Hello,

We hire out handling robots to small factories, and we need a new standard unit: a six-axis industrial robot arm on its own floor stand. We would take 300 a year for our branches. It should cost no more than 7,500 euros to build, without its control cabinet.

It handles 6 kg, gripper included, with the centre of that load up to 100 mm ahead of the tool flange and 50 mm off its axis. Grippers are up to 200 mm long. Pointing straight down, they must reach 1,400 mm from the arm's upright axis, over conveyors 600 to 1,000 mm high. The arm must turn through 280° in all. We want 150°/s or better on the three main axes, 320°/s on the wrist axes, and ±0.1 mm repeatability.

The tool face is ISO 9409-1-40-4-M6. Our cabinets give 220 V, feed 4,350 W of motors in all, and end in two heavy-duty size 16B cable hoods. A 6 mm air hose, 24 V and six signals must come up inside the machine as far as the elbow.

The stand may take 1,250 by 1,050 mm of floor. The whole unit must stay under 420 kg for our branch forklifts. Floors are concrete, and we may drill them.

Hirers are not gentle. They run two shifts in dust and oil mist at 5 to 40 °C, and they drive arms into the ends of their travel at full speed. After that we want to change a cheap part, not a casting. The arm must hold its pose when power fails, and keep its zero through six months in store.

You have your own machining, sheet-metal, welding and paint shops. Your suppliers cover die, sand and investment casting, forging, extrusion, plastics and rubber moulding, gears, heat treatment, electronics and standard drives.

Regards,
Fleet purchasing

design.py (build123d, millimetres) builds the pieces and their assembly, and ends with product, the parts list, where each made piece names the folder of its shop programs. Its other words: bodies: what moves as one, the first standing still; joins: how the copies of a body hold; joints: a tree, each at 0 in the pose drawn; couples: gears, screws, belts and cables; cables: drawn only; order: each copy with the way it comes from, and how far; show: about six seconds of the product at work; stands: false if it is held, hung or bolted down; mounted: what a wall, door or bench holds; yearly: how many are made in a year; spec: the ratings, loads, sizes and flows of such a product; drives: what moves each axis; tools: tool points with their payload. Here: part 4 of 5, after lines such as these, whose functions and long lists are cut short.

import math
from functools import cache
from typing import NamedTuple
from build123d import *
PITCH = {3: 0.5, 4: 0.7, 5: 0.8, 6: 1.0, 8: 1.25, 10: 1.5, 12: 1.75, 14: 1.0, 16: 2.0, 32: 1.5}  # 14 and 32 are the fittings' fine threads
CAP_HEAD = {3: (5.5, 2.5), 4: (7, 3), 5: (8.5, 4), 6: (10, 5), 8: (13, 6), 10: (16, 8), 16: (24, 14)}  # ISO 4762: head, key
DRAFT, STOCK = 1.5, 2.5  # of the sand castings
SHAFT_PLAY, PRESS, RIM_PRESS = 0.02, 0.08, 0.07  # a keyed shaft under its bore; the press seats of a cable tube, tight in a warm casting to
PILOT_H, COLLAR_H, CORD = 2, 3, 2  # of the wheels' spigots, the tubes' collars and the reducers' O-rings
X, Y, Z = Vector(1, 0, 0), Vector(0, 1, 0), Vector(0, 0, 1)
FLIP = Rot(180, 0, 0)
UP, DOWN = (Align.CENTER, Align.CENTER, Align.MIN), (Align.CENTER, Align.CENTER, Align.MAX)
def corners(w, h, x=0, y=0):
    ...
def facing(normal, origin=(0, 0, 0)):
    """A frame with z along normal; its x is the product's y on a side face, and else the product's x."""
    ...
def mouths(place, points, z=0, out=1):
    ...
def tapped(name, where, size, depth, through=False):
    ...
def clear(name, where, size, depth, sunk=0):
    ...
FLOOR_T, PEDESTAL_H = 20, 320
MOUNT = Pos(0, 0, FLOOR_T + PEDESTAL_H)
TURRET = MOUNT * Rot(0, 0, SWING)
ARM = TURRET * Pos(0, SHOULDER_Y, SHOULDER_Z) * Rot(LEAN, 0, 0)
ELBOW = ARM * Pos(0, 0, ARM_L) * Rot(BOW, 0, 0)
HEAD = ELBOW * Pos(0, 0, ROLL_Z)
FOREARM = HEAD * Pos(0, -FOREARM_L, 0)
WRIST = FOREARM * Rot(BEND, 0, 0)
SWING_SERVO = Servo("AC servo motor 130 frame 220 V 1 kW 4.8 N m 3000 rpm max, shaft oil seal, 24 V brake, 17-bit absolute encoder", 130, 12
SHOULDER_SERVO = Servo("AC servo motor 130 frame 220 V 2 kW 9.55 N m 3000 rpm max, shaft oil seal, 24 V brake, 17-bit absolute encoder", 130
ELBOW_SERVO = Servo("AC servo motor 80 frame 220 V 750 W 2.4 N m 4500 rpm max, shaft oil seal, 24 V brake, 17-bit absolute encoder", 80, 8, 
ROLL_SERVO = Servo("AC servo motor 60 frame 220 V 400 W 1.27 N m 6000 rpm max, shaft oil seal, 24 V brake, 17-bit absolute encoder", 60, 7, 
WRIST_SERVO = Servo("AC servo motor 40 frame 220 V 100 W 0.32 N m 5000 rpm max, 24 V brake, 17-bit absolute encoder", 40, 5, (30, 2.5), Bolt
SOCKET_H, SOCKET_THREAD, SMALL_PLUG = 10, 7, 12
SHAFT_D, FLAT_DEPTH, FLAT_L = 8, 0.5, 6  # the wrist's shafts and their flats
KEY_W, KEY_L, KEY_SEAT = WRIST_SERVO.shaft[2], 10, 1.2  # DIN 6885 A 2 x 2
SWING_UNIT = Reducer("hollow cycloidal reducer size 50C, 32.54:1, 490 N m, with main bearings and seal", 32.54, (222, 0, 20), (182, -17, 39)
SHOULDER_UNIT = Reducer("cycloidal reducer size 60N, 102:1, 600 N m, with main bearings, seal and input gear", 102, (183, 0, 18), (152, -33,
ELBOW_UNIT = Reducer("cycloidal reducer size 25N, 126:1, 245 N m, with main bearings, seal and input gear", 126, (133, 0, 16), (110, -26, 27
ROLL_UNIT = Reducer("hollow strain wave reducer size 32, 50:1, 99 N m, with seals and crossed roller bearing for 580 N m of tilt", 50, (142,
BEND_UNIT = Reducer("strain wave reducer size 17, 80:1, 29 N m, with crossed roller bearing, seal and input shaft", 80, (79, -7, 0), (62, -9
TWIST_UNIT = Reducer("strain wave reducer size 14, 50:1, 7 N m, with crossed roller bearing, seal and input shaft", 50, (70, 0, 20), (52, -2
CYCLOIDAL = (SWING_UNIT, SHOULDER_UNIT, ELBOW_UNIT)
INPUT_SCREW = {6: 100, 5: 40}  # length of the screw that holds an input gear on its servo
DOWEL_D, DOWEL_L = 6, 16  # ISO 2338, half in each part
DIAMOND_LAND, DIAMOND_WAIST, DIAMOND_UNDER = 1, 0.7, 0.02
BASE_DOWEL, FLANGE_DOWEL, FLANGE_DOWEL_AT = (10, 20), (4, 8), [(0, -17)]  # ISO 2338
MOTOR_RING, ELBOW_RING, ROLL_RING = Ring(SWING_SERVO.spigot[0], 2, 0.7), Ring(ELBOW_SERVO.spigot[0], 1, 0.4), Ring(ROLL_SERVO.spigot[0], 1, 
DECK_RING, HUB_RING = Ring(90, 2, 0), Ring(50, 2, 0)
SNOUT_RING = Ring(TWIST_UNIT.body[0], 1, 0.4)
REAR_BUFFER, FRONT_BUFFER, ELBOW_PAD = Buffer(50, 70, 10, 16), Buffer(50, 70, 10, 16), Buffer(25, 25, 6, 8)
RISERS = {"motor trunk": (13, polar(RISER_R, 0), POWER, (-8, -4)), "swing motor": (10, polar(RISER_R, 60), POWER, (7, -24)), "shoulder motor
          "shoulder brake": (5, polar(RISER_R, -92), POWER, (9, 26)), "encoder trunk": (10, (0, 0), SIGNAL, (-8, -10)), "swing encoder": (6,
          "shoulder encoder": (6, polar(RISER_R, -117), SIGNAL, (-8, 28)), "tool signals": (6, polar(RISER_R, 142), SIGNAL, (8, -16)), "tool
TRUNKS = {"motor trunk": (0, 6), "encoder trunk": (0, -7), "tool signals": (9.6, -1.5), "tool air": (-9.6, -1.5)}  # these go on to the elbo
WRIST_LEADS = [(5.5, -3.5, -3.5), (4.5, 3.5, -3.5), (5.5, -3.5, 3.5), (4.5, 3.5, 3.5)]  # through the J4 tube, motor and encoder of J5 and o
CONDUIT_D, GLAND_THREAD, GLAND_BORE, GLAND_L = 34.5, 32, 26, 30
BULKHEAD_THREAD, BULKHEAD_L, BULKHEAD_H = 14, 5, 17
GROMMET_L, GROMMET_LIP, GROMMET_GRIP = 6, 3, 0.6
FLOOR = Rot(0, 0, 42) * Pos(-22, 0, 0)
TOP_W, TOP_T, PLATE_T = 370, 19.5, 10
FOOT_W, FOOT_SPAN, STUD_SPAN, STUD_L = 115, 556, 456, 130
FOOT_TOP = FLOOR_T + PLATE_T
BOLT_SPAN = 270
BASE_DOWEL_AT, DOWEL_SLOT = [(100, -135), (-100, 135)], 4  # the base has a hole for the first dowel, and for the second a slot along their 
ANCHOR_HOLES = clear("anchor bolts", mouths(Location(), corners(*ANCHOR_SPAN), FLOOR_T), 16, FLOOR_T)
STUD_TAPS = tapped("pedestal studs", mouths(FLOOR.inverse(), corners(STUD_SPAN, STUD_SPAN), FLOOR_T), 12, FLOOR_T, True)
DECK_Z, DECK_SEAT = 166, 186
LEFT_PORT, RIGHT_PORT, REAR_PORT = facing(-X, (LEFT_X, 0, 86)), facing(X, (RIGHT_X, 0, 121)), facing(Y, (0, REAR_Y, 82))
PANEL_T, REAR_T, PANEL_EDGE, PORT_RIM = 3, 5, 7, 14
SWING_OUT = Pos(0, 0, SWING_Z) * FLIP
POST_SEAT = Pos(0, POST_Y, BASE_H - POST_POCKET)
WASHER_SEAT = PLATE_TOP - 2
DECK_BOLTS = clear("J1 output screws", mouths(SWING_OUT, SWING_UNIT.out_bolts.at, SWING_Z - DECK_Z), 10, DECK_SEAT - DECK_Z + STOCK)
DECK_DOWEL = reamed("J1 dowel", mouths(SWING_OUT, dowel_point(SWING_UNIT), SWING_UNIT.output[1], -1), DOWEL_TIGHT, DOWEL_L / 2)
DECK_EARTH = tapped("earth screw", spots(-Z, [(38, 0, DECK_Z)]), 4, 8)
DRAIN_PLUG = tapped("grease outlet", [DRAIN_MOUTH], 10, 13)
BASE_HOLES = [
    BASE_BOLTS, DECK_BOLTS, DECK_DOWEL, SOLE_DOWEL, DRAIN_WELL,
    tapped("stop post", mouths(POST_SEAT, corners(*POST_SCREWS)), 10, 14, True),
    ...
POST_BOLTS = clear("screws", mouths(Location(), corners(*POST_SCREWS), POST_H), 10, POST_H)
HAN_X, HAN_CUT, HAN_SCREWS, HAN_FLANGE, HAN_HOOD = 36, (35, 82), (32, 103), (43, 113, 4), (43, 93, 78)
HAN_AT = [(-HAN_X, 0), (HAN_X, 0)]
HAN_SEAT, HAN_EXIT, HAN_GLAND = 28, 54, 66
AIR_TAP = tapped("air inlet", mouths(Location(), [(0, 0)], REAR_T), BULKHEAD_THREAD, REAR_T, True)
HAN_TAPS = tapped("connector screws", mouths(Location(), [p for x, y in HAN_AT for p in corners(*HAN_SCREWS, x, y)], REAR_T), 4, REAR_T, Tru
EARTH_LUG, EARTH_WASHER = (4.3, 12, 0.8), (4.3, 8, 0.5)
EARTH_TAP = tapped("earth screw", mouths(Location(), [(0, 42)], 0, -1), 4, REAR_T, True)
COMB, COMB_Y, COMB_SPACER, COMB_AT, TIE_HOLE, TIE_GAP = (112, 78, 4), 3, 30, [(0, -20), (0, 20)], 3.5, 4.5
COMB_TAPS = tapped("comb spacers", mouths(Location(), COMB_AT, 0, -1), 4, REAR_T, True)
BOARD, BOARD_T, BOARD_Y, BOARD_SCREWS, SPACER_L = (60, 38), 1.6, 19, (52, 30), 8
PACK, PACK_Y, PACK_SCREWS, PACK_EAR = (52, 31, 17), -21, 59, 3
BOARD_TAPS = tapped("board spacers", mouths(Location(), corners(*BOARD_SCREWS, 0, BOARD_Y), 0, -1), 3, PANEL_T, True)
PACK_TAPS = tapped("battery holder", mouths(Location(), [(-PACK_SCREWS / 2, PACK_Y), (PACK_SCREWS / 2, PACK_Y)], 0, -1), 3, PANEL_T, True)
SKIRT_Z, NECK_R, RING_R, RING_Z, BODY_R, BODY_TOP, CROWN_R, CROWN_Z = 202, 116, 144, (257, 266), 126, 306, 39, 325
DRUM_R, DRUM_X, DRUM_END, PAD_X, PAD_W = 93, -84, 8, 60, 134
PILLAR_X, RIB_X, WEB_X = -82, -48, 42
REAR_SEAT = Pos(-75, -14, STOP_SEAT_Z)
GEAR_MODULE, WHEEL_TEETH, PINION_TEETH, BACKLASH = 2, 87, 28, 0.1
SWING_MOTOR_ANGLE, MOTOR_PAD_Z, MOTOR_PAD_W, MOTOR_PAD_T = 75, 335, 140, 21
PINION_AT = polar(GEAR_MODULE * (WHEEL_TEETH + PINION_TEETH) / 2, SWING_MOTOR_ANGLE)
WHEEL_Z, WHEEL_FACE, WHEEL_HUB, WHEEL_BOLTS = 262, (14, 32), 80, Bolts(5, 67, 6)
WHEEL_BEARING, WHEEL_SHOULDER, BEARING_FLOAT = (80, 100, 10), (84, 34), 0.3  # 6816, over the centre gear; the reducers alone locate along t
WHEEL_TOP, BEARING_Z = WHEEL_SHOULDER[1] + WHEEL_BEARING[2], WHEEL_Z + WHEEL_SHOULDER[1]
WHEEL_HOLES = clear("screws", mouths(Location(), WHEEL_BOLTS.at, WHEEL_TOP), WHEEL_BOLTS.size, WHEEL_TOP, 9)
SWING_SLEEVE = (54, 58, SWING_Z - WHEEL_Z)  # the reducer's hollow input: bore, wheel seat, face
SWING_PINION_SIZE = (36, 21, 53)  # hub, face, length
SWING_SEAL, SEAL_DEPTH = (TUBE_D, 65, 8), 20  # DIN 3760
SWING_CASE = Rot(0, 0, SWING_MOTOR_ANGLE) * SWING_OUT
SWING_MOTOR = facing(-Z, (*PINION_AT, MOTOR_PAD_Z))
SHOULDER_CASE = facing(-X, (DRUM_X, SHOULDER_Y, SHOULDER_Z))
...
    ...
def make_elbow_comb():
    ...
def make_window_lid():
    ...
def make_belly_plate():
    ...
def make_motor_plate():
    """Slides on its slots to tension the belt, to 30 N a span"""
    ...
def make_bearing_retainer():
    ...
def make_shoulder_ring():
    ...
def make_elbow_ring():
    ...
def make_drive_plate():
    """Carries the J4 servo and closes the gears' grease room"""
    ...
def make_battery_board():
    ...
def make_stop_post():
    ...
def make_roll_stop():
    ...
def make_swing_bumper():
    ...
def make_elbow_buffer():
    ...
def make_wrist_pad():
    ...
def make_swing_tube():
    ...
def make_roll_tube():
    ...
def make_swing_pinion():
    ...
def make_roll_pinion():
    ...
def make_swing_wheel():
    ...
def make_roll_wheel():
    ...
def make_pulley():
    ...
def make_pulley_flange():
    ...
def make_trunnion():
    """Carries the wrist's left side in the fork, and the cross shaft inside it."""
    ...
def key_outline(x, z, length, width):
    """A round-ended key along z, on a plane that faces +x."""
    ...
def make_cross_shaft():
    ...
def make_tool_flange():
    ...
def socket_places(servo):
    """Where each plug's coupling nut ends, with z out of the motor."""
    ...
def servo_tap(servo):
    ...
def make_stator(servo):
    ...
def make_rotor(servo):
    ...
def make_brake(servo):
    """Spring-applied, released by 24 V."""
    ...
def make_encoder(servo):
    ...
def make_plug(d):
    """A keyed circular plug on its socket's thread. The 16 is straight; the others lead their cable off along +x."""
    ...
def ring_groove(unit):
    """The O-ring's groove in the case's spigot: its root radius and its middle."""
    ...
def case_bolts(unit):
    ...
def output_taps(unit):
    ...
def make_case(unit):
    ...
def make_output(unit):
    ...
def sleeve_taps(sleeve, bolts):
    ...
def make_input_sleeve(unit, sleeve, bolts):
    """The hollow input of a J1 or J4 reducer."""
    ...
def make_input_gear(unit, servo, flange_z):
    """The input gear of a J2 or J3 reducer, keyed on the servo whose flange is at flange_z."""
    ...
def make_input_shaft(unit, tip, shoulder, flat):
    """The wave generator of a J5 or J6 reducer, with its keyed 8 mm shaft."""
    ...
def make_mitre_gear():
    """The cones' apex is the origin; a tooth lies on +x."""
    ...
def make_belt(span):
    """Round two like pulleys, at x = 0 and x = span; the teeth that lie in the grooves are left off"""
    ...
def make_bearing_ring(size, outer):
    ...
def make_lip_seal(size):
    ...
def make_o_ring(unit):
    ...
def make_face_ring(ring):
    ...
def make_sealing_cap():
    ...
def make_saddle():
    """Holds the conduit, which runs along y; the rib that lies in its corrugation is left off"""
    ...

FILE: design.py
@cache
def make_conduit_gland():
    thread, way, r = GLAND_THREAD / 2, GLAND_BORE / 2, CONDUIT_BORE / 2
    with BuildPart() as gland:
        with BuildSketch():
            RegularPolygon(r + 3, 6, major_radius=False)
        extrude(amount=7)
        revolve(section([(0, -ELBOW_WALL), (thread, -ELBOW_WALL), (thread, 1), (r + 2, 1), (r + 2, 7), (r + 4.5, 9), (r + 4.5, GLAND_L - 3), (r + 2.5, GLAND_L), (0, GLAND_L)]), Axis.Z)
        revolve(section([(0, -ELBOW_WALL), (way, -ELBOW_WALL), (way, 9), (r, 9), (r, GLAND_L), (0, GLAND_L)]), Axis.Z, mode=Mode.SUBTRACT)
    return gland.part


@cache
def make_bulkhead(bore, depth):
    """An air coupling or a socket, screwed into a panel."""
    with BuildPart() as bulkhead:
        with BuildSketch():
            RegularPolygon(8.5, 6, major_radius=False)
        extrude(amount=5)
        Cylinder(6, BULKHEAD_H, align=UP)
        Cylinder(BULKHEAD_THREAD / 2, BULKHEAD_L, align=DOWN)
        with Locations((0, 0, BULKHEAD_H)):
            Cylinder(bore / 2, depth, align=DOWN, mode=Mode.SUBTRACT)
    return bulkhead.part


JUNCTION_TAPS = tapped("screws", mouths(Location(), JUNCTION_SCREWS, 0, -1), 4, 9)
JUNCTION_PORTS = mouths(Location(), JUNCTION_SOCKETS, JUNCTION[2])


@cache
def make_grease_nipple():
    flats, hexagon, high, thread = NIPPLE
    with BuildPart() as nipple:
        with BuildSketch():
            RegularPolygon(flats / 2, 6, major_radius=False)
        extrude(amount=hexagon)
        revolve(section([(0, -thread), (NIPPLE_TAP.d / 2, -thread), (NIPPLE_TAP.d / 2, hexagon), (2.4, hexagon + 2), (3.25, high - 2.5), (2, high), (0, high)]), Axis.Z)
    return nipple.part


def make_junction():
    """Its trunk enters at the back. The leads of J3 and J4 are moulded-in tails, and those of J5 and J6 plug into its two sockets."""
    with BuildPart() as junction:
        draw(oblong(Plane.XY, *JUNCTION[:2], 2), Z, JUNCTION[2], 0)
        with Locations(*JUNCTION_PORTS):
            Cylinder(SMALL_PLUG / 2, SOCKET_THREAD, align=UP)
        drill(JUNCTION_TAPS)
    return junction.part


@cache
def make_buffer(size):
    with BuildPart() as buffer:
        Cylinder(size.d / 2, size.h, align=UP)
        fillet(top_edges(buffer, Axis.Z), size.d / 12)
        Cylinder(size.stud / 2, size.reach, align=DOWN)
    return buffer.part


@cache
def make_base_socket():
    with BuildPart() as socket:
        draw(oblong(Plane.XY, *HAN_FLANGE[:2], 4), Z, HAN_FLANGE[2], 0)
        draw(oblong(Plane.XY, *HAN_HOOD[:2], 5), Z, HAN_SEAT, 0)
        draw(oblong(Plane.XY, *HAN_CUT, 3), -Z, 14, 0)
        drill(clear("screws", mouths(Location(), corners(*HAN_SCREWS), HAN_FLANGE[2]), 4, HAN_FLANGE[2]))
    return socket.part


@cache
def make_cabinet_plug():
    """A hood, whose cable leaves by the gland on +y."""
    w, h, top = HAN_HOOD
    with BuildPart() as hood:
        draw(oblong(Plane.XY.offset(HAN_SEAT), w, h, 5), Z, top - HAN_SEAT, 2)
        chamfer(top_edges(hood, Axis.Z), 2.5)
        with Locations((0, 0, HAN_SEAT + 6)):
            Box(w + 5, 40, 9)
        with BuildSketch(Plane(facing(Y, (0, 0, HAN_EXIT)))):
            RegularPolygon(15, 6, major_radius=False)
        extrude(amount=HAN_GLAND)
    return hood.part


def make_battery_pack():
    with BuildPart() as pack:
        draw(oblong(Plane.XY, *PACK[:2], 3), Z, PACK[2], 0)
        fillet(top_edges(pack, Axis.Z), 2)
        draw(oblong(Plane.XY, PACK_SCREWS + 7, 9, 3), Z, PACK_EAR, 0)
        drill(clear("screws", mouths(Location(), [(-PACK_SCREWS / 2, 0), (PACK_SCREWS / 2, 0)], PACK_EAR), 3, PACK_EAR))
    return pack.part


@cache
def make_spacer(size, length, stud):
    with BuildPart() as spacer:
        with BuildSketch():
            RegularPolygon(CAP_HEAD[size][0] / 2, 6, major_radius=False)
        extrude(amount=length)
        Cylinder(size / 2, stud, align=DOWN)
        with Locations((0, 0, length)):
            Cylinder(size / 2, 2 * size, align=DOWN, mode=Mode.SUBTRACT)
    return spacer.part


def make_grommet(d, leads):
    """Closes a bore and grips the leads (diameter, x, y) that pass it; its slits are left off"""
    with BuildPart() as grommet:
        Cylinder((d + GROMMET_GRIP) / 2, GROMMET_L, align=DOWN)
        Cylinder((d + GROMMET_LIP) / 2, GROMMET_LIP, align=UP)
        for lead, *at in leads:
            with Locations(tuple(at)):
                Cylinder(lead / 2, 4 * GROMMET_L, mode=Mode.SUBTRACT)
    return grommet.part

# ================================================================ bought: fasteners
@cache
def make_screw(standard, d, length):
    """ISO4762 cap, ISO7380 button or ISO4026 set screw."""
    with BuildPart() as screw:
        Cylinder(d / 2, length, align=DOWN)
        chamfer(screw.faces().sort_by(Axis.Z)[0].edges(), min(0.12 * d, 0.6))
        top, key = 0, d / 2
        if standard == "ISO4762":
            top, (head, key) = d, CAP_HEAD[d]
            Cylinder(head / 2, d, align=UP)
            chamfer(top_edges(screw, Axis.Z), 0.1 * d)
        elif standard == "ISO7380":
            top, key = 0.55 * d, {3: 2, 4: 2.5, 5: 3}[d]
            revolve(section([(0, 0), (0.95 * d, 0), (0.95 * d, 0.15 * top), (0.8 * d, 0.55 * top), (0.42 * d, top), (0, top)]), Axis.Z)
        with BuildSketch(Plane.XY.offset(top)):
            RegularPolygon(key / 2, 6, major_radius=False)
        extrude(amount=-0.55 * (top or d), mode=Mode.SUBTRACT)
    return screw.part


@cache
def make_washer(bore, outside, thick):
    with BuildPart() as washer:
        Cylinder(outside / 2, thick, align=UP)
        Cylinder(bore / 2, thick, align=UP, mode=Mode.SUBTRACT)
    return washer.part


@cache
def make_key():
    with BuildPart() as key:
        extrude(key_outline(SHAFT_D / 2 - KEY_SEAT, 0, KEY_L - SHAFT_PLAY, KEY_W - SHAFT_PLAY), KEY_W)
    return key.part


@cache
def make_nut():
    with BuildPart() as nut:
        with BuildSketch():
            RegularPolygon(9, 6, major_radius=False)
            Circle(6, mode=Mode.SUBTRACT)
        extrude(amount=10.8)
    return nut.part


@cache
def make_rod(d, length, align):
    with BuildPart() as rod:
        Cylinder(d / 2, length, align=align)
        chamfer(rod.edges().filter_by(GeomType.CIRCLE), 0.6)
    return rod.part


@cache
def make_diamond_pin(d, length):
    """Its round half is pressed in below z = 0; the lands of its free half look along y."""
    with BuildPart() as pin:
        add(Pos(0, 0, -length / 2) * make_rod(d, length, UP))
        with BuildSketch() as relief:
            Circle(d)
            with BuildSketch(mode=Mode.SUBTRACT):
                quarter = [(DIAMOND_WAIST * d / 2, 0), (DIAMOND_LAND / 2, d / 2)]
                add(section([*quarter, *[(-x, y) for x, y in reversed(quarter)], (-DIAMOND_LAND / 2, -d / 2), (DIAMOND_LAND / 2, -d / 2)], Plane.XY))
                Circle((d - DIAMOND_UNDER) / 2, mode=Mode.INTERSECT)
        extrude(relief.sketch, length, dir=Z, mode=Mode.SUBTRACT)
    return pin.part


# ================================================================ where the pieces stand
class Screws(NamedTuple):
    body: str
    standard: str
    d: int
    length: int
    places: list


def seated(frame, holes, lift=0):
    """Where the heads bear: in a counterbore, or lift over the holes' mouths."""
    return [frame * m * Pos(0, 0, lift - holes.sink[1]) for m in holes.mouths]


def named(patterns, name):
    return [h for h in patterns if h.name == name]


def servo_screws(frame, servo):
    return mouths(frame, servo.bolts.at, -servo.flange, -1)


def clocking(mouth, centre):
    """A mouth, turned so that its x points to centre."""
    at = (mouth.inverse() * centre).position
    return mouth * Rot(0, 0, math.degrees(math.atan2(at.Y, at.X)))


QUARTERS = [Rot(0, 0, 90 * k) for k in range(4)]
STUDS = mouths(Location(), corners(STUD_SPAN, STUD_SPAN), FOOT_TOP)
BOLTS = mouths(MOUNT, corners(BOLT_SPAN, BOLT_SPAN), WASHER_SEAT)
ANCHORS = seated(FLOOR, ANCHOR_HOLES)
SPRING_WASHER = (16.2, 24.4, 3.5)  # DIN 7980, pressed flat
WASHER_12, WASHER_16, WASHER_6, WASHER_5 = (13, 24, 2.5), (17, 30, 3), (6.6, 30, 3), (5.5, 20, 2)
WASHER_STACK = WASHER_16[2] + SPRING_WASHER[2]
HANS = mouths(MOUNT * REAR_PORT, HAN_AT, REAR_T)
EARTHS = seated(MOUNT * REAR_PORT, EARTH_TAP) + seated(MOUNT, DECK_EARTH)
COMB_PLACE = MOUNT * REAR_PORT * Pos(0, 0, -COMB_SPACER) * FLIP
POST_PLACE = MOUNT * POST_SEAT
GLANDS = [ELBOW * GLAND, TURRET * RIB_GLAND]
RIB_MOUTH = TURRET * facing(X, (RIB_X, RIB_GLAND.position.Y, RIB_GLAND.position.Z))
CLAMP = HEAD * PLATE_JOINT * Pos(0, 0, DRIVE_PLATE[4] + ELBOW_SPACER[1])
JUNCTIONS = mouths(CLAMP, JUNCTION_AT, ELBOW_COMB[2])
AIR_OUTLET, TOOL_SOCKET = seated(ELBOW, OUTLET_TAPS)
ROLL_TUBE_PLACE = FOREARM * facing(Y, (0, TUBE_FLOOR - ROLL_TUBE_SEAT, 0))
ROLL_GROMMET = ROLL_TUBE_PLACE * Pos(0, 0, -ROLL_TUBE_NOSE) * FLIP
BATTERY_SIDE = MOUNT * RIGHT_PORT
BOARD_PLACE = BATTERY_SIDE * Pos(0, BOARD_Y, -SPACER_L) * FLIP
PACK_PLACE = BATTERY_SIDE * Pos(0, PACK_Y, 0) * FLIP

M1, M2, M3, M4 = TURRET * SWING_MOTOR, TURRET * SHOULDER_MOTOR, ELBOW * ELBOW_MOTOR, HEAD * ROLL_MOTOR
M5, M6 = FOREARM * BEND_MOTOR, FOREARM * TWIST_MOTOR
MOTORS = {"Swing": (SWING_SERVO, M1), "Shoulder": (SHOULDER_SERVO, M2), "Elbow": (ELBOW_SERVO, M3), "Roll": (ROLL_SERVO, M4), "Bend": (WRIST_SERVO, M5), "Twist": (WRIST_SERVO, M6)}
PLUG_TURN = {"Swing": (-90, 0), "Shoulder": (180, 0, 0), "Elbow": (90, 90), "Roll": (-90, 130), "Bend": (90, 90), "Twist": (-90, -115)}  # which way the angled plugs point
PLUGS = {joint: [frame * p * Rot(0, 0, turn) for p, turn in zip(socket_places(servo), PLUG_TURN[joint])] for joint, (servo, frame) in MOTORS.items()}


def junction_plug(k):
    """The plug of one of the wrist's leads, in its socket and turned to the lead's place in the comb. J5 has the inner sockets."""
    (_, x, z), junction = WRIST_LEADS[k], k % 2
    return clocking(JUNCTIONS[junction] * JUNCTION_PORTS[(k // 2 + junction + 1) % 2], CLAMP * Pos(x, -z))


JUNCTION_PLUGS = [junction_plug(k) for k in range(len(WRIST_LEADS))]

# Each wheel has a tooth, and each pinion a gap, on the line between their centres.
SWING_IN = TURRET * SWING_CASE
WHEEL_PLACE = TURRET * Pos(0, 0, WHEEL_Z) * Rot(0, 0, SWING_MOTOR_ANGLE)
SWING_ROTOR = TURRET * Pos(*PINION_AT, MOTOR_PAD_Z) * Rot(0, 0, SWING_MOTOR_ANGLE + 180 / PINION_TEETH) * FLIP
PINION_PLACE = SWING_ROTOR * Pos(0, 0, SWING_SERVO.spigot[1] + 1 + SWING_PINION_SIZE[2]) * FLIP
ROLL_IN = HEAD * ROLL_CASE
ROLL_WHEEL_PLACE = ROLL_IN * Pos(0, 0, ROLL_SLEEVE[2])
ROLL_ROTOR = M4 * Rot(0, 0, 180 / ROLL_PINION_TEETH)
ROLL_PINION_PLACE = ROLL_ROTOR * Pos(0, 0, ROLL_SERVO.spigot[1] + 1 + ROLL_PINION_SIZE[2]) * FLIP
SHOULDER_FLANGE_Z, ELBOW_FLANGE_Z = DRUM_X - PAD_X, ELBOW_SEAT - ELBOW_MOTOR_X
SHOULDER_IN, ELBOW_IN = M2 * Pos(0, 0, -SHOULDER_FLANGE_Z), M3 * Pos(0, 0, -ELBOW_FLANGE_Z)
BEND_IN, TWIST_IN, CROSS = FOREARM * BEND_CASE, WRIST * TWIST_CASE, WRIST * TRUNNION
PULLEYS = [M5 * Pos(0, 0, PULLEY_X - CHANNEL_X), BEND_IN * Pos(0, 0, CHANNEL_X - PULLEY_X) * FLIP, M6 * Pos(0, 0, PULLEY_X - CHANNEL_X), CROSS * Pos(0, 0, PULLEY_X)]
TWIST_SHAFT = TWIST_IN * Rot(0, 0, 180 / BEVEL_TEETH)
MITRES = [CROSS, TWIST_SHAFT * Pos(0, 0, SNOUT_Y)]
BELT_Z = PULLEY_X + (PULLEY_Z[2] + PULLEY_Z[3] - BELT_W) / 2
SHAFT_BEARINGS = [CROSS * Pos(0, 0, z) for z in (TRUNNION_END, PULLEY_X - SHAFT_BEARING[2])]
TOOL = TWIST_IN * Pos(0, 0, TWIST_UNIT.output[1])
DOWEL_PAIRS = [[m * FLIP for m in seated(ELBOW, HEAD_PINS)], seated(HEAD, PLATE_DOWELS)]
DIAMONDS = [clocking(seated(frame, holes)[0], centre) for frame, holes, centre in ((MOUNT, DECK_DOWEL, MOUNT), (ARM, HUB_DOWEL, ARM), (ARM, TOP_DOWEL, ELBOW))] + [clocking(b, a) for a, b in DOWEL_PAIRS]

# Cap screws are of class 12.9. All screws and nuts but the earth screws are set with medium thread locker, and the grease plugs with sealant.
CAP, BUTTON, SET = "ISO4762", "ISO7380", "ISO4026"
SCREWS = {
    "Anchor bolt": Screws("ground", CAP, 16, FLOOR_T + WASHER_STACK, [p * Pos(0, 0, WASHER_STACK) for p in ANCHORS]),
    "Base bolt": Screws("ground", CAP, 16, 55, [p * Pos(0, 0, WASHER_STACK) for p in BOLTS]),
    "Base grease plug": Screws("ground", SET, 10, 10, seated(MOUNT, DRAIN_PLUG, -1)),
    "Swing output screw": Screws("ground", CAP, 10, 35, seated(MOUNT, DECK_BOLTS)),
    "Post screw": Screws("ground", CAP, 10, 80, seated(POST_PLACE, POST_BOLTS)),
    "Left panel screw": Screws("ground", BUTTON, 5, 10, seated(MOUNT, *named(BASE_HOLES, "left panel"), PANEL_T)),
    "Battery panel screw": Screws("ground", BUTTON, 5, 10, seated(MOUNT, *named(BASE_HOLES, "battery panel"), PANEL_T)),
    "Connector panel screw": Screws("ground", BUTTON, 5, 12, seated(MOUNT, *named(BASE_HOLES, "connector panel"), REAR_T)),
    "Socket screw": Screws("ground", CAP, 4, 8, seated(MOUNT * REAR_PORT, HAN_TAPS, HAN_FLANGE[2])),
    "Earth screw": Screws("ground", CAP, 4, 6, [p * Pos(0, 0, EARTH_LUG[2] + EARTH_WASHER[2]) for p in EARTHS]),
    "Comb screw": Screws("ground", CAP, 4, 10, seated(MOUNT * REAR_PORT, COMB_TAPS, COMB_SPACER + COMB[2])),
    "Board screw": Screws("ground", CAP, 3, 6, seated(BATTERY_SIDE, BOARD_TAPS, SPACER_L + BOARD_T)),
    "Battery screw": Screws("ground", CAP, 3, 6, seated(BATTERY_SIDE, PACK_TAPS, PACK_EAR)),
    "Swing case screw": Screws("turret", CAP, 8, 35, seated(TURRET * SWING_CASE, case_bolts(SWING_UNIT))),
    "Bumper screw": Screws("turret", BUTTON, 5, 20, seated(TURRET * BUMPER, BUMPER_BOLTS)),
    "Swing servo screw": Screws("turret", CAP, 8, 25, servo_screws(M1, SWING_SERVO)),
    "Shoulder servo screw": Screws("turret", CAP, 8, 25, servo_screws(M2, SHOULDER_SERVO)),
    "Shoulder case screw": Screws("turret", CAP, 8, 25, seated(TURRET * SHOULDER_CASE, case_bolts(SHOULDER_UNIT))),
    "Turret grease plug": Screws("turret", SET, 6, 8, seated(TURRET, TURRET_PLUGS, -1)),
    "Swing wheel screw": Screws("swing input", CAP, 5, 45, seated(WHEEL_PLACE, WHEEL_HOLES)),
    "Swing pinion screw": Screws("swing rotor", CAP, 6, 20, [PINION_PLACE * Pos(0, 0, -WASHER_6[2]) * FLIP]),
    "Shoulder gear screw": Screws("shoulder rotor", CAP, 6, INPUT_SCREW[6], [M2 * Pos(0, 0, SHOULDER_SERVO.shaft[1] + INPUT_SCREW[6] - 12)]),
    "Shoulder output screw": Screws("lower arm", CAP, 10, 35, seated(ARM, HUB_BOLTS, PRESSURE_T)),
    "Elbow output screw": Screws("lower arm", CAP, 8, 30, seated(ARM, TOP_BOLTS, PRESSURE_T)),
    "Hub grease plug": Screws("lower arm", SET, 6, 8, seated(ARM, HUB_DRAINS)),
    "Buffer screw": Screws("lower arm", CAP, 10, 40, seated(ARM * BUFFER, BUFFER_BOLTS)),
    "Saddle screw": Screws("lower arm", CAP, 5, 35, seated(ARM, *named(ARM_HOLES, "window lids"), PANEL_T + SADDLE_H)),
    "Elbow gear screw": Screws("elbow rotor", CAP, 5, INPUT_SCREW[5], [M3 * Pos(0, 0, ELBOW_SERVO.shaft[1] + INPUT_SCREW[5] - 10)]),
    "Elbow case screw": Screws("elbow", CAP, 5, 25, seated(ELBOW * ELBOW_CASE, case_bolts(ELBOW_UNIT))),
    "Elbow servo screw": Screws("elbow", CAP, 6, 20, servo_screws(M3, ELBOW_SERVO)),
    "Hood screw": Screws("elbow", BUTTON, 4, 12, seated(ELBOW, HOOD_HOLES[0])),
    "Drain screw": Screws("elbow", BUTTON, 5, 6, seated(ELBOW, HOOD_DRAIN, 0.1)),
    "Junction screw": Screws("elbow", BUTTON, 4, 10, seated(CLAMP, JUNCTION_BOLTS)),
    "Elbow comb screw": Screws("elbow", CAP, 6, 12, mouths(CLAMP, ELBOW_COMB_AT, ELBOW_COMB[2])),
    "Back panel screw": Screws("elbow", BUTTON, 5, 10, seated(ELBOW, *named(ELBOW_HOLES, "back panel"), PANEL_T)),
    "Head screw": Screws("elbow", CAP, 6, 35, seated(HEAD, HEAD_BOLTS)),
    "Roll stop screw": Screws("elbow", CAP, 6, 20, seated(HEAD * ROLL_STOP_SEAT, ROLL_STOP_BOLTS)),
    "Roll reducer screw": Screws("elbow", CAP, 6, 20, [p * Pos(0, 0, ROLL_OUT_Y - ROLL_FLOOR) * FLIP for p in seated(HEAD, ROLL_OUT_BOLTS)]),
    "Drive plate screw": Screws("elbow", CAP, 5, 25, seated(HEAD * PLATE_JOINT, PLATE_BOLTS)),
    "Roll servo screw": Screws("elbow", CAP, 5, 16, servo_screws(M4, ROLL_SERVO)),
    "Head grease plug": Screws("elbow", SET, 6, 6, seated(HEAD, HEAD_PLUG) + seated(HEAD, HEAD_VENT, -1)),
    "Elbow grease plug": Screws("elbow", SET, 6, 8, seated(ELBOW, ELBOW_PLUG, -1)),
    "Roll wheel screw": Screws("roll input", CAP, 3, 18, seated(ROLL_WHEEL_PLACE, ROLL_WHEEL_HOLES)),
    "Roll pinion screw": Screws("roll rotor", CAP, 5, 20, [ROLL_PINION_PLACE * Pos(0, 0, -WASHER_5[2]) * FLIP]),
    "Roll case screw": Screws("forearm", CAP, 5, 40, seated(HEAD * ROLL_CASE, case_bolts(ROLL_UNIT))),
    "Dog screw": Screws("forearm", CAP, 5, 8, [p * FLIP for p in seated(FOREARM, DOG_TAP, -FLANGE_T - 0.5)]),
    "Striker screw": Screws("forearm", CAP, 10, 16, seated(FOREARM, STRIKER_TAP)),
    "Bend case screw": Screws("forearm", CAP, 4, 16, seated(FOREARM * BEND_CASE, case_bolts(BEND_UNIT))),
    "Retainer screw": Screws("forearm", CAP, 4, 10, seated(FOREARM, *named(FOREARM_HOLES, "bearing retainer"), RETAINER[2])),
    "Wrist servo screw": Screws("forearm", CAP, 4, 10, servo_screws(M5, WRIST_SERVO) + servo_screws(M6, WRIST_SERVO)),
    "Motor plate screw": Screws("forearm", CAP, 4, 12, [p for h in named(FOREARM_HOLES, "motor plate") for p in seated(FOREARM, h, MOTOR_PLATE[2])]),
    "Cover screw": Screws("forearm", CAP, 4, 12, [p for h in named(FOREARM_HOLES, "cover screws") for p in seated(FOREARM, h, COVER_RIM)]),
    "Belly screw": Screws("forearm", CAP, 4, 10, seated(FOREARM, *named(FOREARM_HOLES, "belly plate"), PANEL_T)),
    "Bend output screw": Screws("wrist", CAP, 5, 20, [p * Pos(0, 0, WRIST_ROOM_X[1] + STOCK - BEND_OUT_X) * FLIP for p in seated(WRIST, BEND_OUT_BOLTS)]),
    "Trunnion screw": Screws("wrist", CAP, 4, 25, seated(CROSS, TRUNNION_HOLES)),
    "Twist case screw": Screws("wrist", CAP, 4, 25, seated(TWIST_IN, case_bolts(TWIST_UNIT))),
    "Pad screw": Screws("wrist", CAP, 4, 10, [p for pad in PADS for p in seated(WRIST * pad, PAD_BOLTS)]),
    "Wrist grease plug": Screws("wrist", SET, 6, 8, seated(WRIST, WRIST_PLUGS, -1)),
    "Flange screw": Screws("flange", CAP, 4, 10, seated(TOOL, TOOL_SCREWS)),
    "Pulley screw": Screws("", SET, 3, 6, [p * facing(-X, (FLAT_DEPTH - SHAFT_D / 2 - 6, 0, PULLEY_SCREW_Z)) for p in PULLEYS]),
    "Mitre screw": Screws("", SET, 4, 8, [p * facing(-X, (FLAT_DEPTH - SHAFT_D / 2 - 8, 0, BEVEL_SCREW_Z)) for p in MITRES]),
}


def screws(name):
    s = SCREWS[name]
    return [place * make_screw(s.standard, s.d, s.length) for place in s.places]


def face_rings(ring, *joints):
    """Each joint's z points into the ring's step."""
    return [joint * Pos(0, 0, ring.depth / 2) * make_face_ring(ring) for joint in joints]


def each(places, piece):
    return [place * piece for place in places]


if __name__ == "__main__":
    assembly = Compound(children=[
        FLOOR * make_floor_plate(),  # Floor plate-1
        *each([q * Pos(*[(FOOT_SPAN - FOOT_W) / 2] * 2, FLOOR_T) for q in QUARTERS], make_foot()),  # Foot
        *each([q * Pos(0, PLATE_T - TOP_W / 2, FOOT_TOP) * Rot(90, 0, 0) for q in QUARTERS], make_pedestal_side()),  # Pedestal side
        *each([q * Pos(TOP_W / 2, y, FOOT_TOP) * Rot(90, 0, 0) for q in QUARTERS for y in (PLATE_T - TOP_W / 2, TOP_W / 2)], make_gusset()),  # Gusset
        MOUNT * Pos(0, 0, -TOP_T) * make_pedestal_top(),  # Pedestal top-1
        *each([p * Pos(0, 0, STUD_L + 1 - FOOT_TOP) for p in STUDS], make_rod(12, STUD_L, DOWN)),  # Stud
        *each(STUDS, make_washer(*WASHER_12)),  # Stud washer
        *each([p * Pos(0, 0, WASHER_12[2]) for p in STUDS], make_nut()),  # Stud nut
        *each(ANCHORS + BOLTS, make_washer(*WASHER_16)),  # Bolt washer
        *each([p * Pos(0, 0, WASHER_16[2]) for p in ANCHORS + BOLTS], make_washer(*SPRING_WASHER)),  # Spring washer
        *each(mouths(MOUNT, BASE_DOWEL_AT, -BASE_DOWEL[1] / 2), make_rod(*BASE_DOWEL, UP)),  # Base dowel

        MOUNT * make_base(),  # Base-1
        MOUNT * Pos(0, 0, DECK_Z) * make_swing_tube(),  # Swing tube-1
        POST_PLACE * make_stop_post(),  # Stop post-1
        MOUNT * LEFT_PORT * make_left_panel(),  # Left panel-1
        BATTERY_SIDE * make_battery_panel(),  # Battery panel-1
        *each(seated(BATTERY_SIDE, BOARD_TAPS), make_spacer(3, SPACER_L, PANEL_T)),  # Board spacer
        BOARD_PLACE * make_battery_board(),  # Battery board-1
        PACK_PLACE * make_battery_pack(),  # Battery pack-1
        MOUNT * REAR_PORT * make_connector_panel(),  # Connector panel-1
        *each(EARTHS, make_washer(*EARTH_LUG)),  # Earth lug
        *each([p * Pos(0, 0, EARTH_LUG[2]) for p in EARTHS], make_washer(*EARTH_WASHER)),  # Earth washer
        *each(seated(MOUNT * REAR_PORT, COMB_TAPS), make_spacer(4, COMB_SPACER, REAR_T)),  # Comb spacer
        COMB_PLACE * make_cable_comb(),  # Cable comb-1
        *face_rings(DECK_RING, MOUNT * SWING_OUT * Pos(0, 0, SWING_UNIT.output[1])),  # Deck O-ring
        *each(HANS, make_base_socket()),  # Base socket
        *each(HANS, make_cabinet_plug()),  # Cabinet plug
        *each([*seated(MOUNT * REAR_PORT, AIR_TAP), AIR_OUTLET], make_bulkhead(6, BULKHEAD_H + BULKHEAD_L)),  # Air coupling

        TURRET * make_turret(),  # Turret-1
        TURRET * SWING_CASE * make_case(SWING_UNIT),  # Swing reducer case-1
        MOUNT * SWING_OUT * make_output(SWING_UNIT),  # Swing reducer output-1
        SWING_IN * make_input_sleeve(SWING_UNIT, SWING_SLEEVE, WHEEL_BOLTS),  # Swing reducer input-1
        SWING_IN * Pos(0, 0, ring_groove(SWING_UNIT)[1]) * make_o_ring(SWING_UNIT),  # Swing O-ring-1
        TURRET * Pos(0, 0, BEARING_Z + SEAL_DEPTH) * FLIP * make_lip_seal(SWING_SEAL),  # Swing seal-1
        WHEEL_PLACE * make_swing_wheel(),  # Swing wheel-1
        TURRET * Pos(0, 0, BEARING_Z) * make_bearing_ring(WHEEL_BEARING, True),  # Wheel bearing outer-1
        TURRET * Pos(0, 0, BEARING_Z) * make_bearing_ring(WHEEL_BEARING, False),  # Wheel bearing inner-1
        PINION_PLACE * make_swing_pinion(),  # Swing pinion-1
        PINION_PLACE * FLIP * make_washer(*WASHER_6),  # Swing pinion washer-1
        M1 * make_stator(SWING_SERVO),  # Swing servo stator-1
        SWING_ROTOR * make_rotor(SWING_SERVO),  # Swing servo rotor-1
        M1 * make_brake(SWING_SERVO),  # Swing servo brake-1
        M1 * make_encoder(SWING_SERVO),  # Swing servo encoder-1
        TURRET * BUMPER * make_swing_bumper(),  # Swing bumper-1
        seated(TURRET, NIPPLE_TAP)[0] * make_grease_nipple(),  # Grease nipple-1
        TURRET * FRONT_SEAT * make_buffer(FRONT_BUFFER),  # Front buffer-1
        TURRET * REAR_SEAT * make_buffer(REAR_BUFFER),  # Rear buffer-1
        TURRET * Pos(0, 0, CROWN_Z) * make_grommet(CROWN_BORE, [(d, *at) for d, at, *_ in RISERS.values()]),  # Crown grommet-1
        RIB_MOUTH * make_grommet(HARNESS_HOLE, [(RISERS[name][0], *at) for name, at in TRUNKS.items()]),  # Rib grommet-1

        *face_rings(MOTOR_RING, M1, M2),  # Motor O-ring
        TURRET * SHOULDER_CASE * make_case(SHOULDER_UNIT),  # Shoulder reducer case-1
        ARM * SHOULDER_OUT * make_output(SHOULDER_UNIT),  # Shoulder reducer output-1
        SHOULDER_IN * make_input_gear(SHOULDER_UNIT, SHOULDER_SERVO, SHOULDER_FLANGE_Z),  # Shoulder reducer input-1
        SHOULDER_IN * Pos(0, 0, ring_groove(SHOULDER_UNIT)[1]) * make_o_ring(SHOULDER_UNIT),  # Shoulder O-ring-1
        M2 * make_stator(SHOULDER_SERVO),  # Shoulder servo stator-1
        M2 * make_rotor(SHOULDER_SERVO),  # Shoulder servo rotor-1
        M2 * make_brake(SHOULDER_SERVO),  # Shoulder servo brake-1
        M2 * make_encoder(SHOULDER_SERVO),  # Shoulder servo encoder-1
        *each([PLUGS["Swing"][0], PLUGS["Shoulder"][0]], make_plug(28)),  # Power plug
        *each([PLUGS["Swing"][1], PLUGS["Shoulder"][2]], make_plug(16)),  # Signal plug
        PLUGS["Shoulder"][1] * make_plug(16),  # Brake plug-1

        ARM * make_lower_arm(),  # Lower arm-1
        *each([ARM * place * Pos(0, 0, CAP_PROUD) for place in HUBS.values()], make_sealing_cap()),  # Sealing cap
        ARM * HUBS[SHOULDER_UNIT] * make_shoulder_ring(),  # Shoulder ring-1
        ARM * HUBS[ELBOW_UNIT] * make_elbow_ring(),  # Elbow ring-1
        *face_rings(HUB_RING, ARM * SHOULDER_OUT * Pos(0, 0, SHOULDER_UNIT.output[1] + SHOULDER_UNIT.pilot[1]), ARM * ELBOW_OUT * Pos(0, 0, ELBOW_UNIT.output[1])),  # Hub O-ring
        *each([ARM * lid for lid in LIDS], make_window_lid()),  # Window lid
        *each([ARM * lid * Pos(0, 0, PANEL_T) for lid in LIDS], make_saddle()),  # Conduit saddle
        ARM * BUFFER * make_elbow_buffer(),  # Elbow buffer-1
        *each([ARM * BUFFER * seat for seat in PAD_SEATS], make_buffer(ELBOW_PAD)),  # Elbow pad

        ELBOW * make_elbow_housing(),  # Elbow housing-1
        ELBOW * ELBOW_CASE * make_case(ELBOW_UNIT),  # Elbow reducer case-1
        ARM * ELBOW_OUT * make_output(ELBOW_UNIT),  # Elbow reducer output-1
        ELBOW_IN * make_input_gear(ELBOW_UNIT, ELBOW_SERVO, ELBOW_FLANGE_Z),  # Elbow reducer input-1
        ELBOW_IN * Pos(0, 0, ring_groove(ELBOW_UNIT)[1]) * make_o_ring(ELBOW_UNIT),  # Elbow O-ring-1
        M3 * make_stator(ELBOW_SERVO),  # Elbow servo stator-1
        M3 * make_rotor(ELBOW_SERVO),  # Elbow servo rotor-1
        M3 * make_brake(ELBOW_SERVO),  # Elbow servo brake-1
        M3 * make_encoder(ELBOW_SERVO),  # Elbow servo encoder-1
        ELBOW * make_motor_hood(),  # Motor hood-1
        ELBOW * BACK_PORT * make_back_panel(),  # Back panel-1
        TOOL_SOCKET * make_bulkhead(8, 8),  # Tool socket-1
        PLUGS["Elbow"][0] * make_plug(23),  # Elbow plug-1
        *each(GLANDS, make_conduit_gland()),  # Conduit gland
        *face_rings(ELBOW_RING, M3),  # Elbow servo O-ring
        *face_rings(ROLL_RING, M4),  # Roll servo O-ring
        HEAD * make_roll_head(),  # Roll head-1
        HEAD * ROLL_STOP_SEAT * make_roll_stop(),  # Roll stop-1
        HEAD * PLATE_JOINT * make_drive_plate(),  # Drive plate-1
        HEAD * PLATE_JOINT * Pos(0, 0, DRIVE_PLATE[4]) * FLIP * make_lip_seal(ROLL_SEAL),  # Roll seal-1
        HEAD * ROLL_CASE * make_case(ROLL_UNIT),  # Roll reducer case-1
        HEAD * ROLL_CASE * make_output(ROLL_UNIT),  # Roll reducer output-1
        ROLL_IN * make_input_sleeve(ROLL_UNIT, ROLL_SLEEVE, ROLL_WHEEL_BOLTS),  # Roll reducer input-1
        ROLL_WHEEL_PLACE * make_roll_wheel(),  # Roll wheel-1
        ROLL_PINION_PLACE * make_roll_pinion(),  # Roll pinion-1
        ROLL_PINION_PLACE * FLIP * make_washer(*WASHER_5),  # Roll pinion washer-1
        M4 * make_stator(ROLL_SERVO),  # Roll servo stator-1
        ROLL_ROTOR * make_rotor(ROLL_SERVO),  # Roll servo rotor-1
        M4 * make_brake(ROLL_SERVO),  # Roll servo brake-1
        M4 * make_encoder(ROLL_SERVO),  # Roll servo encoder-1
        *each([pair[0] * Pos(0, 0, -DOWEL_L / 2) for pair in DOWEL_PAIRS], make_rod(DOWEL_D, DOWEL_L, UP)),  # Dowel
        *each(DIAMONDS, make_diamond_pin(DOWEL_D, DOWEL_L)),  # Diamond pin
        *each(seated(HEAD * PLATE_JOINT, SPACER_TAPS), make_spacer(*ELBOW_SPACER)),  # Elbow spacer
        CLAMP * make_elbow_comb(),  # Elbow comb-1
        CLAMP * Pos(0, 0, ELBOW_COMB[2]) * make_grommet(CLAMP_BORE, [(d, x, -z) for d, x, z in WRIST_LEADS]),  # Comb grommet-1
        JUNCTIONS[0] * make_junction(),  # Junction-1
        JUNCTIONS[1] * make_junction(),  # Encoder junction-1

        FOREARM * make_forearm(),  # Forearm-1
        ROLL_TUBE_PLACE * make_roll_tube(),  # Roll tube-1
        ROLL_GROMMET * make_grommet(ROLL_TUBE[1], WRIST_LEADS),  # Roll grommet-1
        *each([FOREARM * c for c in COVERS], make_side_cover()),  # Side cover
        FOREARM * BELLY * make_belly_plate(),  # Belly plate-1
        *each([FOREARM * p for p in MOTOR_PLATES], make_motor_plate()),  # Motor plate
        *each([M5, M6], make_stator(WRIST_SERVO)),  # Wrist servo stator
        *each([M5, M6], make_rotor(WRIST_SERVO)),  # Wrist servo rotor
        *each([M5, M6], make_brake(WRIST_SERVO)),  # Wrist servo brake
        *each([M5, M6], make_encoder(WRIST_SERVO)),  # Wrist servo encoder
        *each([PLUGS[joint][0] for joint in ("Roll", "Bend", "Twist")] + JUNCTION_PLUGS[0::2], make_plug(SMALL_PLUG)),  # Motor plug
        *each([PLUGS[joint][1] for joint in ("Elbow", "Roll", "Bend", "Twist")] + JUNCTION_PLUGS[1::2], make_plug(SMALL_PLUG)),  # Encoder plug
        *each(PULLEYS, make_pulley()),  # Pulley
        *each([p * Pos(0, 0, PULLEY_Z[3]) for p in PULLEYS], make_pulley_flange()),  # Pulley flange
        FOREARM * facing(X, (BELT_Z, 0, 0)) * make_belt(BEND_MOTOR_Y),  # Bend belt-1
        FOREARM * facing(-X, (-BELT_Z, 0, 0)) * make_belt(TWIST_MOTOR_Y),  # Twist belt-1
        FOREARM * BEND_CASE * make_case(BEND_UNIT),  # Bend reducer case-1
        WRIST * BEND_CASE * make_output(BEND_UNIT),  # Bend reducer output-1
        BEND_IN * make_input_shaft(BEND_UNIT, CHANNEL_X - CROSS_SHAFT_X[1], CHANNEL_X - PULLEY_X, CHANNEL_X - SHAFT_FLATS[1]),  # Bend reducer input-1
        FOREARM * BEARING_SIDE * Pos(0, 0, -BEARING_FLOAT) * FLIP * make_bearing_ring(WRIST_BEARING, True),  # Wrist bearing outer-1
        FOREARM * BEARING_SIDE * Pos(0, 0, -BEARING_FLOAT) * FLIP * make_bearing_ring(WRIST_BEARING, False),  # Wrist bearing inner-1
        FOREARM * BEARING_SIDE * make_bearing_retainer(),  # Bearing retainer-1

        WRIST * make_wrist_body(),  # Wrist body-1
        *each([WRIST * pad for pad in PADS], make_wrist_pad()),  # Wrist pad
        *face_rings(TRUNNION_RING, CROSS * Pos(0, 0, BARREL_X) * FLIP),  # Trunnion O-ring
        *face_rings(SNOUT_RING, TWIST_IN * FLIP),  # Snout O-ring
        CROSS * make_trunnion(),  # Trunnion-1
        CROSS * make_cross_shaft(),  # Cross shaft-1
        *each([CROSS * Pos(0, 0, z) for z in SHAFT_KEYS], make_key()),  # Shaft key
        CROSS * Pos(0, 0, SHAFT_SEAL_Z + SHAFT_SEAL[2]) * FLIP * make_lip_seal(SHAFT_SEAL),  # Shaft seal-1
        *each(SHAFT_BEARINGS, make_bearing_ring(SHAFT_BEARING, True)),  # Shaft bearing outer
        *each(SHAFT_BEARINGS, make_bearing_ring(SHAFT_BEARING, False)),  # Shaft bearing inner
        *each(MITRES, make_mitre_gear()),  # Mitre gear
        TWIST_IN * make_case(TWIST_UNIT),  # Twist reducer case-1
        TWIST_IN * make_output(TWIST_UNIT),  # Twist reducer output-1
        TWIST_SHAFT * make_input_shaft(TWIST_UNIT, SNOUT_Y + CROSS_SHAFT_X[0], SNOUT_Y + TRUNNION_END, SNOUT_Y + BEVEL_SCREW_Z),  # Twist reducer input-1
        TOOL * make_tool_flange(),  # Tool flange-1
        clocking(seated(TOOL, TOOL_DOWEL)[0], TOOL) * make_diamond_pin(*FLANGE_DOWEL),  # Flange dowel-1

        *screws("Anchor bolt"),  # Anchor bolt
        *screws("Base bolt"),  # Base bolt
        *screws("Base grease plug"),  # Base grease plug
        *screws("Swing output screw"),  # Swing output screw
        *screws("Post screw"),  # Post screw
        *screws("Left panel screw"),  # Left panel screw
        *screws("Battery panel screw"),  # Battery panel screw
        *screws("Connector panel screw"),  # Connector panel screw
        *screws("Socket screw"),  # Socket screw
        *screws("Earth screw"),  # Earth screw
        *screws("Comb screw"),  # Comb screw
        *screws("Board screw"),  # Board screw
        *screws("Battery screw"),  # Battery screw
        *screws("Swing case screw"),  # Swing case screw
        *screws("Bumper screw"),  # Bumper screw
        *screws("Swing servo screw"),  # Swing servo screw
        *screws("Shoulder servo screw"),  # Shoulder servo screw
        *screws("Shoulder case screw"),  # Shoulder case screw
        *screws("Turret grease plug"),  # Turret grease plug
        *screws("Swing wheel screw"),  # Swing wheel screw
        *screws("Swing pinion screw"),  # Swing pinion screw
        *screws("Shoulder gear screw"),  # Shoulder gear screw
        *screws("Shoulder output screw"),  # Shoulder output screw
        *screws("Elbow output screw"),  # Elbow output screw
        *screws("Hub grease plug"),  # Hub grease plug
        *screws("Buffer screw"),  # Buffer screw
        *screws("Saddle screw"),  # Saddle screw
        *screws("Elbow gear screw"),  # Elbow gear screw
        *screws("Elbow case screw"),  # Elbow case screw
        *screws("Elbow servo screw"),  # Elbow servo screw
        *screws("Hood screw"),  # Hood screw
        *screws("Drain screw"),  # Drain screw
        *screws("Junction screw"),  # Junction screw
        *screws("Elbow comb screw"),  # Elbow comb screw
        *screws("Back panel screw"),  # Back panel screw
        *screws("Head screw"),  # Head screw
        *screws("Roll stop screw"),  # Roll stop screw
        *screws("Roll reducer screw"),  # Roll reducer screw
        *screws("Drive plate screw"),  # Drive plate screw
        *screws("Roll servo screw"),  # Roll servo screw
        *screws("Head grease plug"),  # Head grease plug
        *screws("Elbow grease plug"),  # Elbow grease plug
        *screws("Roll wheel screw"),  # Roll wheel screw
        *screws("Roll pinion screw"),  # Roll pinion screw
        *screws("Roll case screw"),  # Roll case screw
        *screws("Dog screw"),  # Dog screw
        *screws("Striker screw"),  # Striker screw
        *screws("Bend case screw"),  # Bend case screw
        *screws("Retainer screw"),  # Retainer screw
        *screws("Wrist servo screw"),  # Wrist servo screw
        *screws("Motor plate screw"),  # Motor plate screw
        *screws("Cover screw"),  # Cover screw
        *screws("Belly screw"),  # Belly screw
        *screws("Bend output screw"),  # Bend output screw
        *screws("Trunnion screw"),  # Trunnion screw
        *screws("Twist case screw"),  # Twist case screw
        *screws("Pad screw"),  # Pad screw
        *screws("Wrist grease plug"),  # Wrist grease plug
        *screws("Flange screw"),  # Flange screw
        *screws("Pulley screw"),  # Pulley screw
        *screws("Mitre screw"),  # Mitre screw
    ])


# ================================================================ the product
def point(frame, x=0, y=0, z=0):
    return [round(v, 3) for v in (frame * Pos(x, y, z)).position]


def toward(frame, way=Z):
    return [round(v, 6) for v in (frame * Pos(way)).position - frame.position]


def copies(name, *numbers):
    """The numbered copies of a piece; without numbers."""
    count = len(SCREWS[name].places) if name in SCREWS else COUNTS.get(name, 1)
    return [f"{name}-{k}" for k in numbers or range(1, count + 1)]


def all_of(*names):
    return [c for name in names for c in ([name] if name[-1].isdigit() else copies(name))]


def made(material, finish, name):
    return {"folder": name.lower().replace(" ", "_"), "material": material, "finish": finish}


def threads_of(*patterns):
    return [{"male": False, "d": h.d, "pitch": PITCH[h.d], "from": point(m), "to": point(m, z=-h.depth)} for h in patterns for m in h.mouths]


def socket_thread(d, place, male):
    return {"male": male, "d": d, "pitch": 1, "from": point(place), "to": point(place, z=SOCKET_THREAD)}


def servo_pieces(name, servo):
    ends = [0, servo.lengths[0], sum(servo.lengths[:2]), sum(servo.lengths)]
    sockets = [[socket_thread(d, p, True) for (d, z), p in zip(servo.sockets, socket_places(servo)) if a < z < b] for a, b in zip(ends, ends[1:])]
    threads = [sockets[0], threads_of(servo_tap(servo)) if servo.shaft[3] else [], *sockets[1:]]
    return {f"{name} servo {part}": {"bought": servo.bought, "finish": "steel" if part == "rotor" else "#16181a paint", "material": "steel", "grams": grams, "threads": t}
            for part, grams, t in zip(SERVO_PARTS, servo.grams, threads)}


def reducer_pieces(name, unit, finish, *input_taps):
    threads = [[], threads_of(output_taps(unit)), threads_of(*input_taps)]
    return {f"{name} reducer {part}": {"bought": unit.bought, "finish": finish if part == "case" else "steel", "material": "steel", "grams": grams, "threads": t}
            for part, grams, t in zip(REDUCER_PARTS, unit.grams, threads)}


def spacer(size, length, stud):
    return {"bought": f"hexagon spacer M{size} x {length}, male and female", "material": "brass", "finish": "brass",
            "threads": [{"male": True, "d": size, "pitch": PITCH[size], "from": [0, 0, 0], "to": [0, 0, -stud]},
                        {"male": False, "d": size, "pitch": PITCH[size], "from": [0, 0, length], "to": [0, 0, length - 2 * size]}]}


def plug(bought, d, material, finish, grams):
    return {"bought": bought, "material": material, "finish": finish, "grams": grams, "threads": [socket_thread(d, Location(), False)]}


def junction(bought, material, finish, grams):
    return {"bought": bought, "material": material, "finish": finish, "grams": grams, "threads": threads_of(JUNCTION_TAPS) + [socket_thread(SMALL_PLUG, p, True) for p in JUNCTION_PORTS]}


def small_plugs(*joints):
    """The motor and encoder plugs of J3 to J6, counted from J3; 5 and 6 are those at the junctions."""
    return [f"Motor plug-{k - 1}" if k > 1 else "Elbow plug-1" for k in joints] + copies("Encoder plug", *joints)


def stud_thread(d, length):
    return [{"male": True, "d": d, "pitch": PITCH[d], "from": [0, 0, 0], "to": [0, 0, -length]}]


def servo(name, number=1, rotor=True):
    return [f"{name} servo {part}-{number}" for part in SERVO_PARTS if rotor or part != "rotor"]


def reducer(name):
    return [f"{name} reducer {part}-1" for part in REDUCER_PARTS]


SERVO_PARTS, REDUCER_PARTS = ("stator", "rotor", "brake", "encoder"), ("case", "output", "input")
COUNTS = {"Foot": 4, "Pedestal side": 4, "Gusset": 8, "Stud": 4, "Stud washer": 4, "Stud nut": 4, "Base dowel": 2, "Board spacer": 4, "Base socket": 2, "Cabinet plug": 2,
          "Earth lug": 2, "Earth washer": 2, "Comb spacer": 2, "Motor O-ring": 2, "Hub O-ring": 2, "Power plug": 2, "Signal plug": 2, "Window lid": 2, "Conduit saddle": 2, "Sealing cap": 2, "Side cover": 2, "Motor plate": 2,
          "Elbow pad": 2, "Elbow spacer": 2, "Dowel": 2, "Wrist pad": 2}
YELLOW, GREEN, BLACK = "#dc921e paint", "#3d6a3c paint", "#1d2022 paint"
S235, IRON, A356, BAR, SHEET, GEAR_STEEL, C45, POM, TPU = "mild steel S235", "ductile iron", "aluminium A356", "aluminium 6061-T6", "aluminium 5052-H32", "alloy steel 42CrMo4", "steel C45", "acetal (POM)", "TPU"
MADE = {
    "Floor plate": (S235, "steel"), "Foot": (S235, GREEN), "Pedestal side": (S235, GREEN), "Gusset": (S235, GREEN), "Pedestal top": (S235, GREEN),
    "Base": (IRON, YELLOW), "Swing tube": (C45, "blackened steel"), "Stop post": (S235, "blackened steel"), "Roll stop": (S235, "blackened steel"), "Left panel": (S235, YELLOW), "Battery panel": (S235, BLACK), "Connector panel": (S235, BLACK),
    "Battery board": ("FR4", "green plastic"), "Turret": (IRON, YELLOW), "Swing wheel": (GEAR_STEEL, "steel"), "Swing pinion": (GEAR_STEEL, "steel"), "Swing bumper": (TPU, "black rubber"),
    "Elbow comb": (S235, "zinc steel"), "Lower arm": (A356, YELLOW), "Window lid": (SHEET, YELLOW), "Elbow buffer": (S235, "blackened steel"),
    "Elbow housing": (A356, YELLOW), "Motor hood": (A356, YELLOW), "Back panel": (SHEET, YELLOW), "Roll head": (A356, YELLOW), "Drive plate": (BAR, "aluminium"),
    "Roll wheel": (GEAR_STEEL, "steel"), "Roll pinion": (GEAR_STEEL, "steel"), "Forearm": (A356, YELLOW), "Roll tube": (C45, "blackened steel"), "Side cover": (A356, YELLOW),
    "Belly plate": (SHEET, YELLOW), "Motor plate": (S235, "zinc steel"), "Pulley": (BAR, "aluminium"), "Pulley flange": (BAR, "aluminium"), "Bearing retainer": (S235, "zinc steel"),
    "Wrist body": (A356, YELLOW), "Wrist pad": (POM, "black plastic"), "Trunnion": (C45, "blackened steel"), "Cross shaft": (C45, "steel"), "Tool flange": (C45, "blackened steel"),
    "Cable comb": (POM, "black plastic"), "Shoulder ring": (C45, "blackened steel"), "Elbow ring": (C45, "blackened steel"),
}
PIECES = {
    **{name: made(*what, name) for name, what in MADE.items()},
    "Floor plate": {**made(*MADE["Floor plate"], "Floor plate"), "threads": threads_of(STUD_TAPS)},
    **{name: {"bought": f"{s.standard} M{s.d}x{s.length}", "finish": "blackened steel"} for name, s in SCREWS.items()},
    **servo_pieces("Swing", SWING_SERVO), **servo_pieces("Shoulder", SHOULDER_SERVO), **servo_pieces("Elbow", ELBOW_SERVO), **servo_pieces("Roll", ROLL_SERVO), **servo_pieces("Wrist", WRIST_SERVO),
    **reducer_pieces("Swing", SWING_UNIT, "steel", sleeve_taps(SWING_SLEEVE, WHEEL_BOLTS)), **reducer_pieces("Shoulder", SHOULDER_UNIT, YELLOW), **reducer_pieces("Elbow", ELBOW_UNIT, YELLOW),
    **reducer_pieces("Roll", ROLL_UNIT, YELLOW, sleeve_taps(ROLL_SLEEVE, ROLL_WHEEL_BOLTS)), **reducer_pieces("Bend", BEND_UNIT, "steel"), **reducer_pieces("Twist", TWIST_UNIT, "blackened steel"),
    **{f"{name} O-ring": {"bought": f"ORING {2 * ring_groove(unit)[0]:g}x{CORD}", "material": "rubber NBR"} for name, unit in zip(("Swing", "Shoulder", "Elbow"), CYCLOIDAL)},
    **{f"{name} O-ring": {"bought": f"ORING {ring.bore}x{ring.cord}", "material": "rubber NBR"}
       for name, ring in (("Deck", DECK_RING), ("Motor", MOTOR_RING), ("Hub", HUB_RING), ("Elbow servo", ELBOW_RING), ("Roll servo", ROLL_RING), ("Trunnion", TRUNNION_RING), ("Snout", SNOUT_RING))},
    **{f"{name} grommet": {"bought": f"split cable grommet for a {d:g} mm hole, {count} cables", "material": "rubber NBR", "finish": "black rubber"}
       for name, d, count in (("Crown", CROWN_BORE, len(RISERS)), ("Rib", HARNESS_HOLE, len(TRUNKS)), ("Roll", ROLL_TUBE[1], len(WRIST_LEADS)), ("Comb", CLAMP_BORE, len(WRIST_LEADS)))},
    **{f"{name} seal": {"bought": "radial shaft seal DIN 3760 {}x{}x{} NBR".format(*size), "material": "rubber NBR", "finish": "black rubber"} for name, size in (("Swing", SWING_SEAL), ("Roll", ROLL_SEAL), ("Shaft", SHAFT_SEAL))},
    "Grease nipple": {"bought": "grease nipple DIN 71412 A M6x1", "material": "steel", "finish": "zinc steel", "threads": stud_thread(NIPPLE_TAP.d, NIPPLE[3])},
    "Sealing cap": {"bought": f"sealing cap EC {CAP_D}x{CAP_T} NBR", "material": "rubber NBR", "finish": "black rubber"},
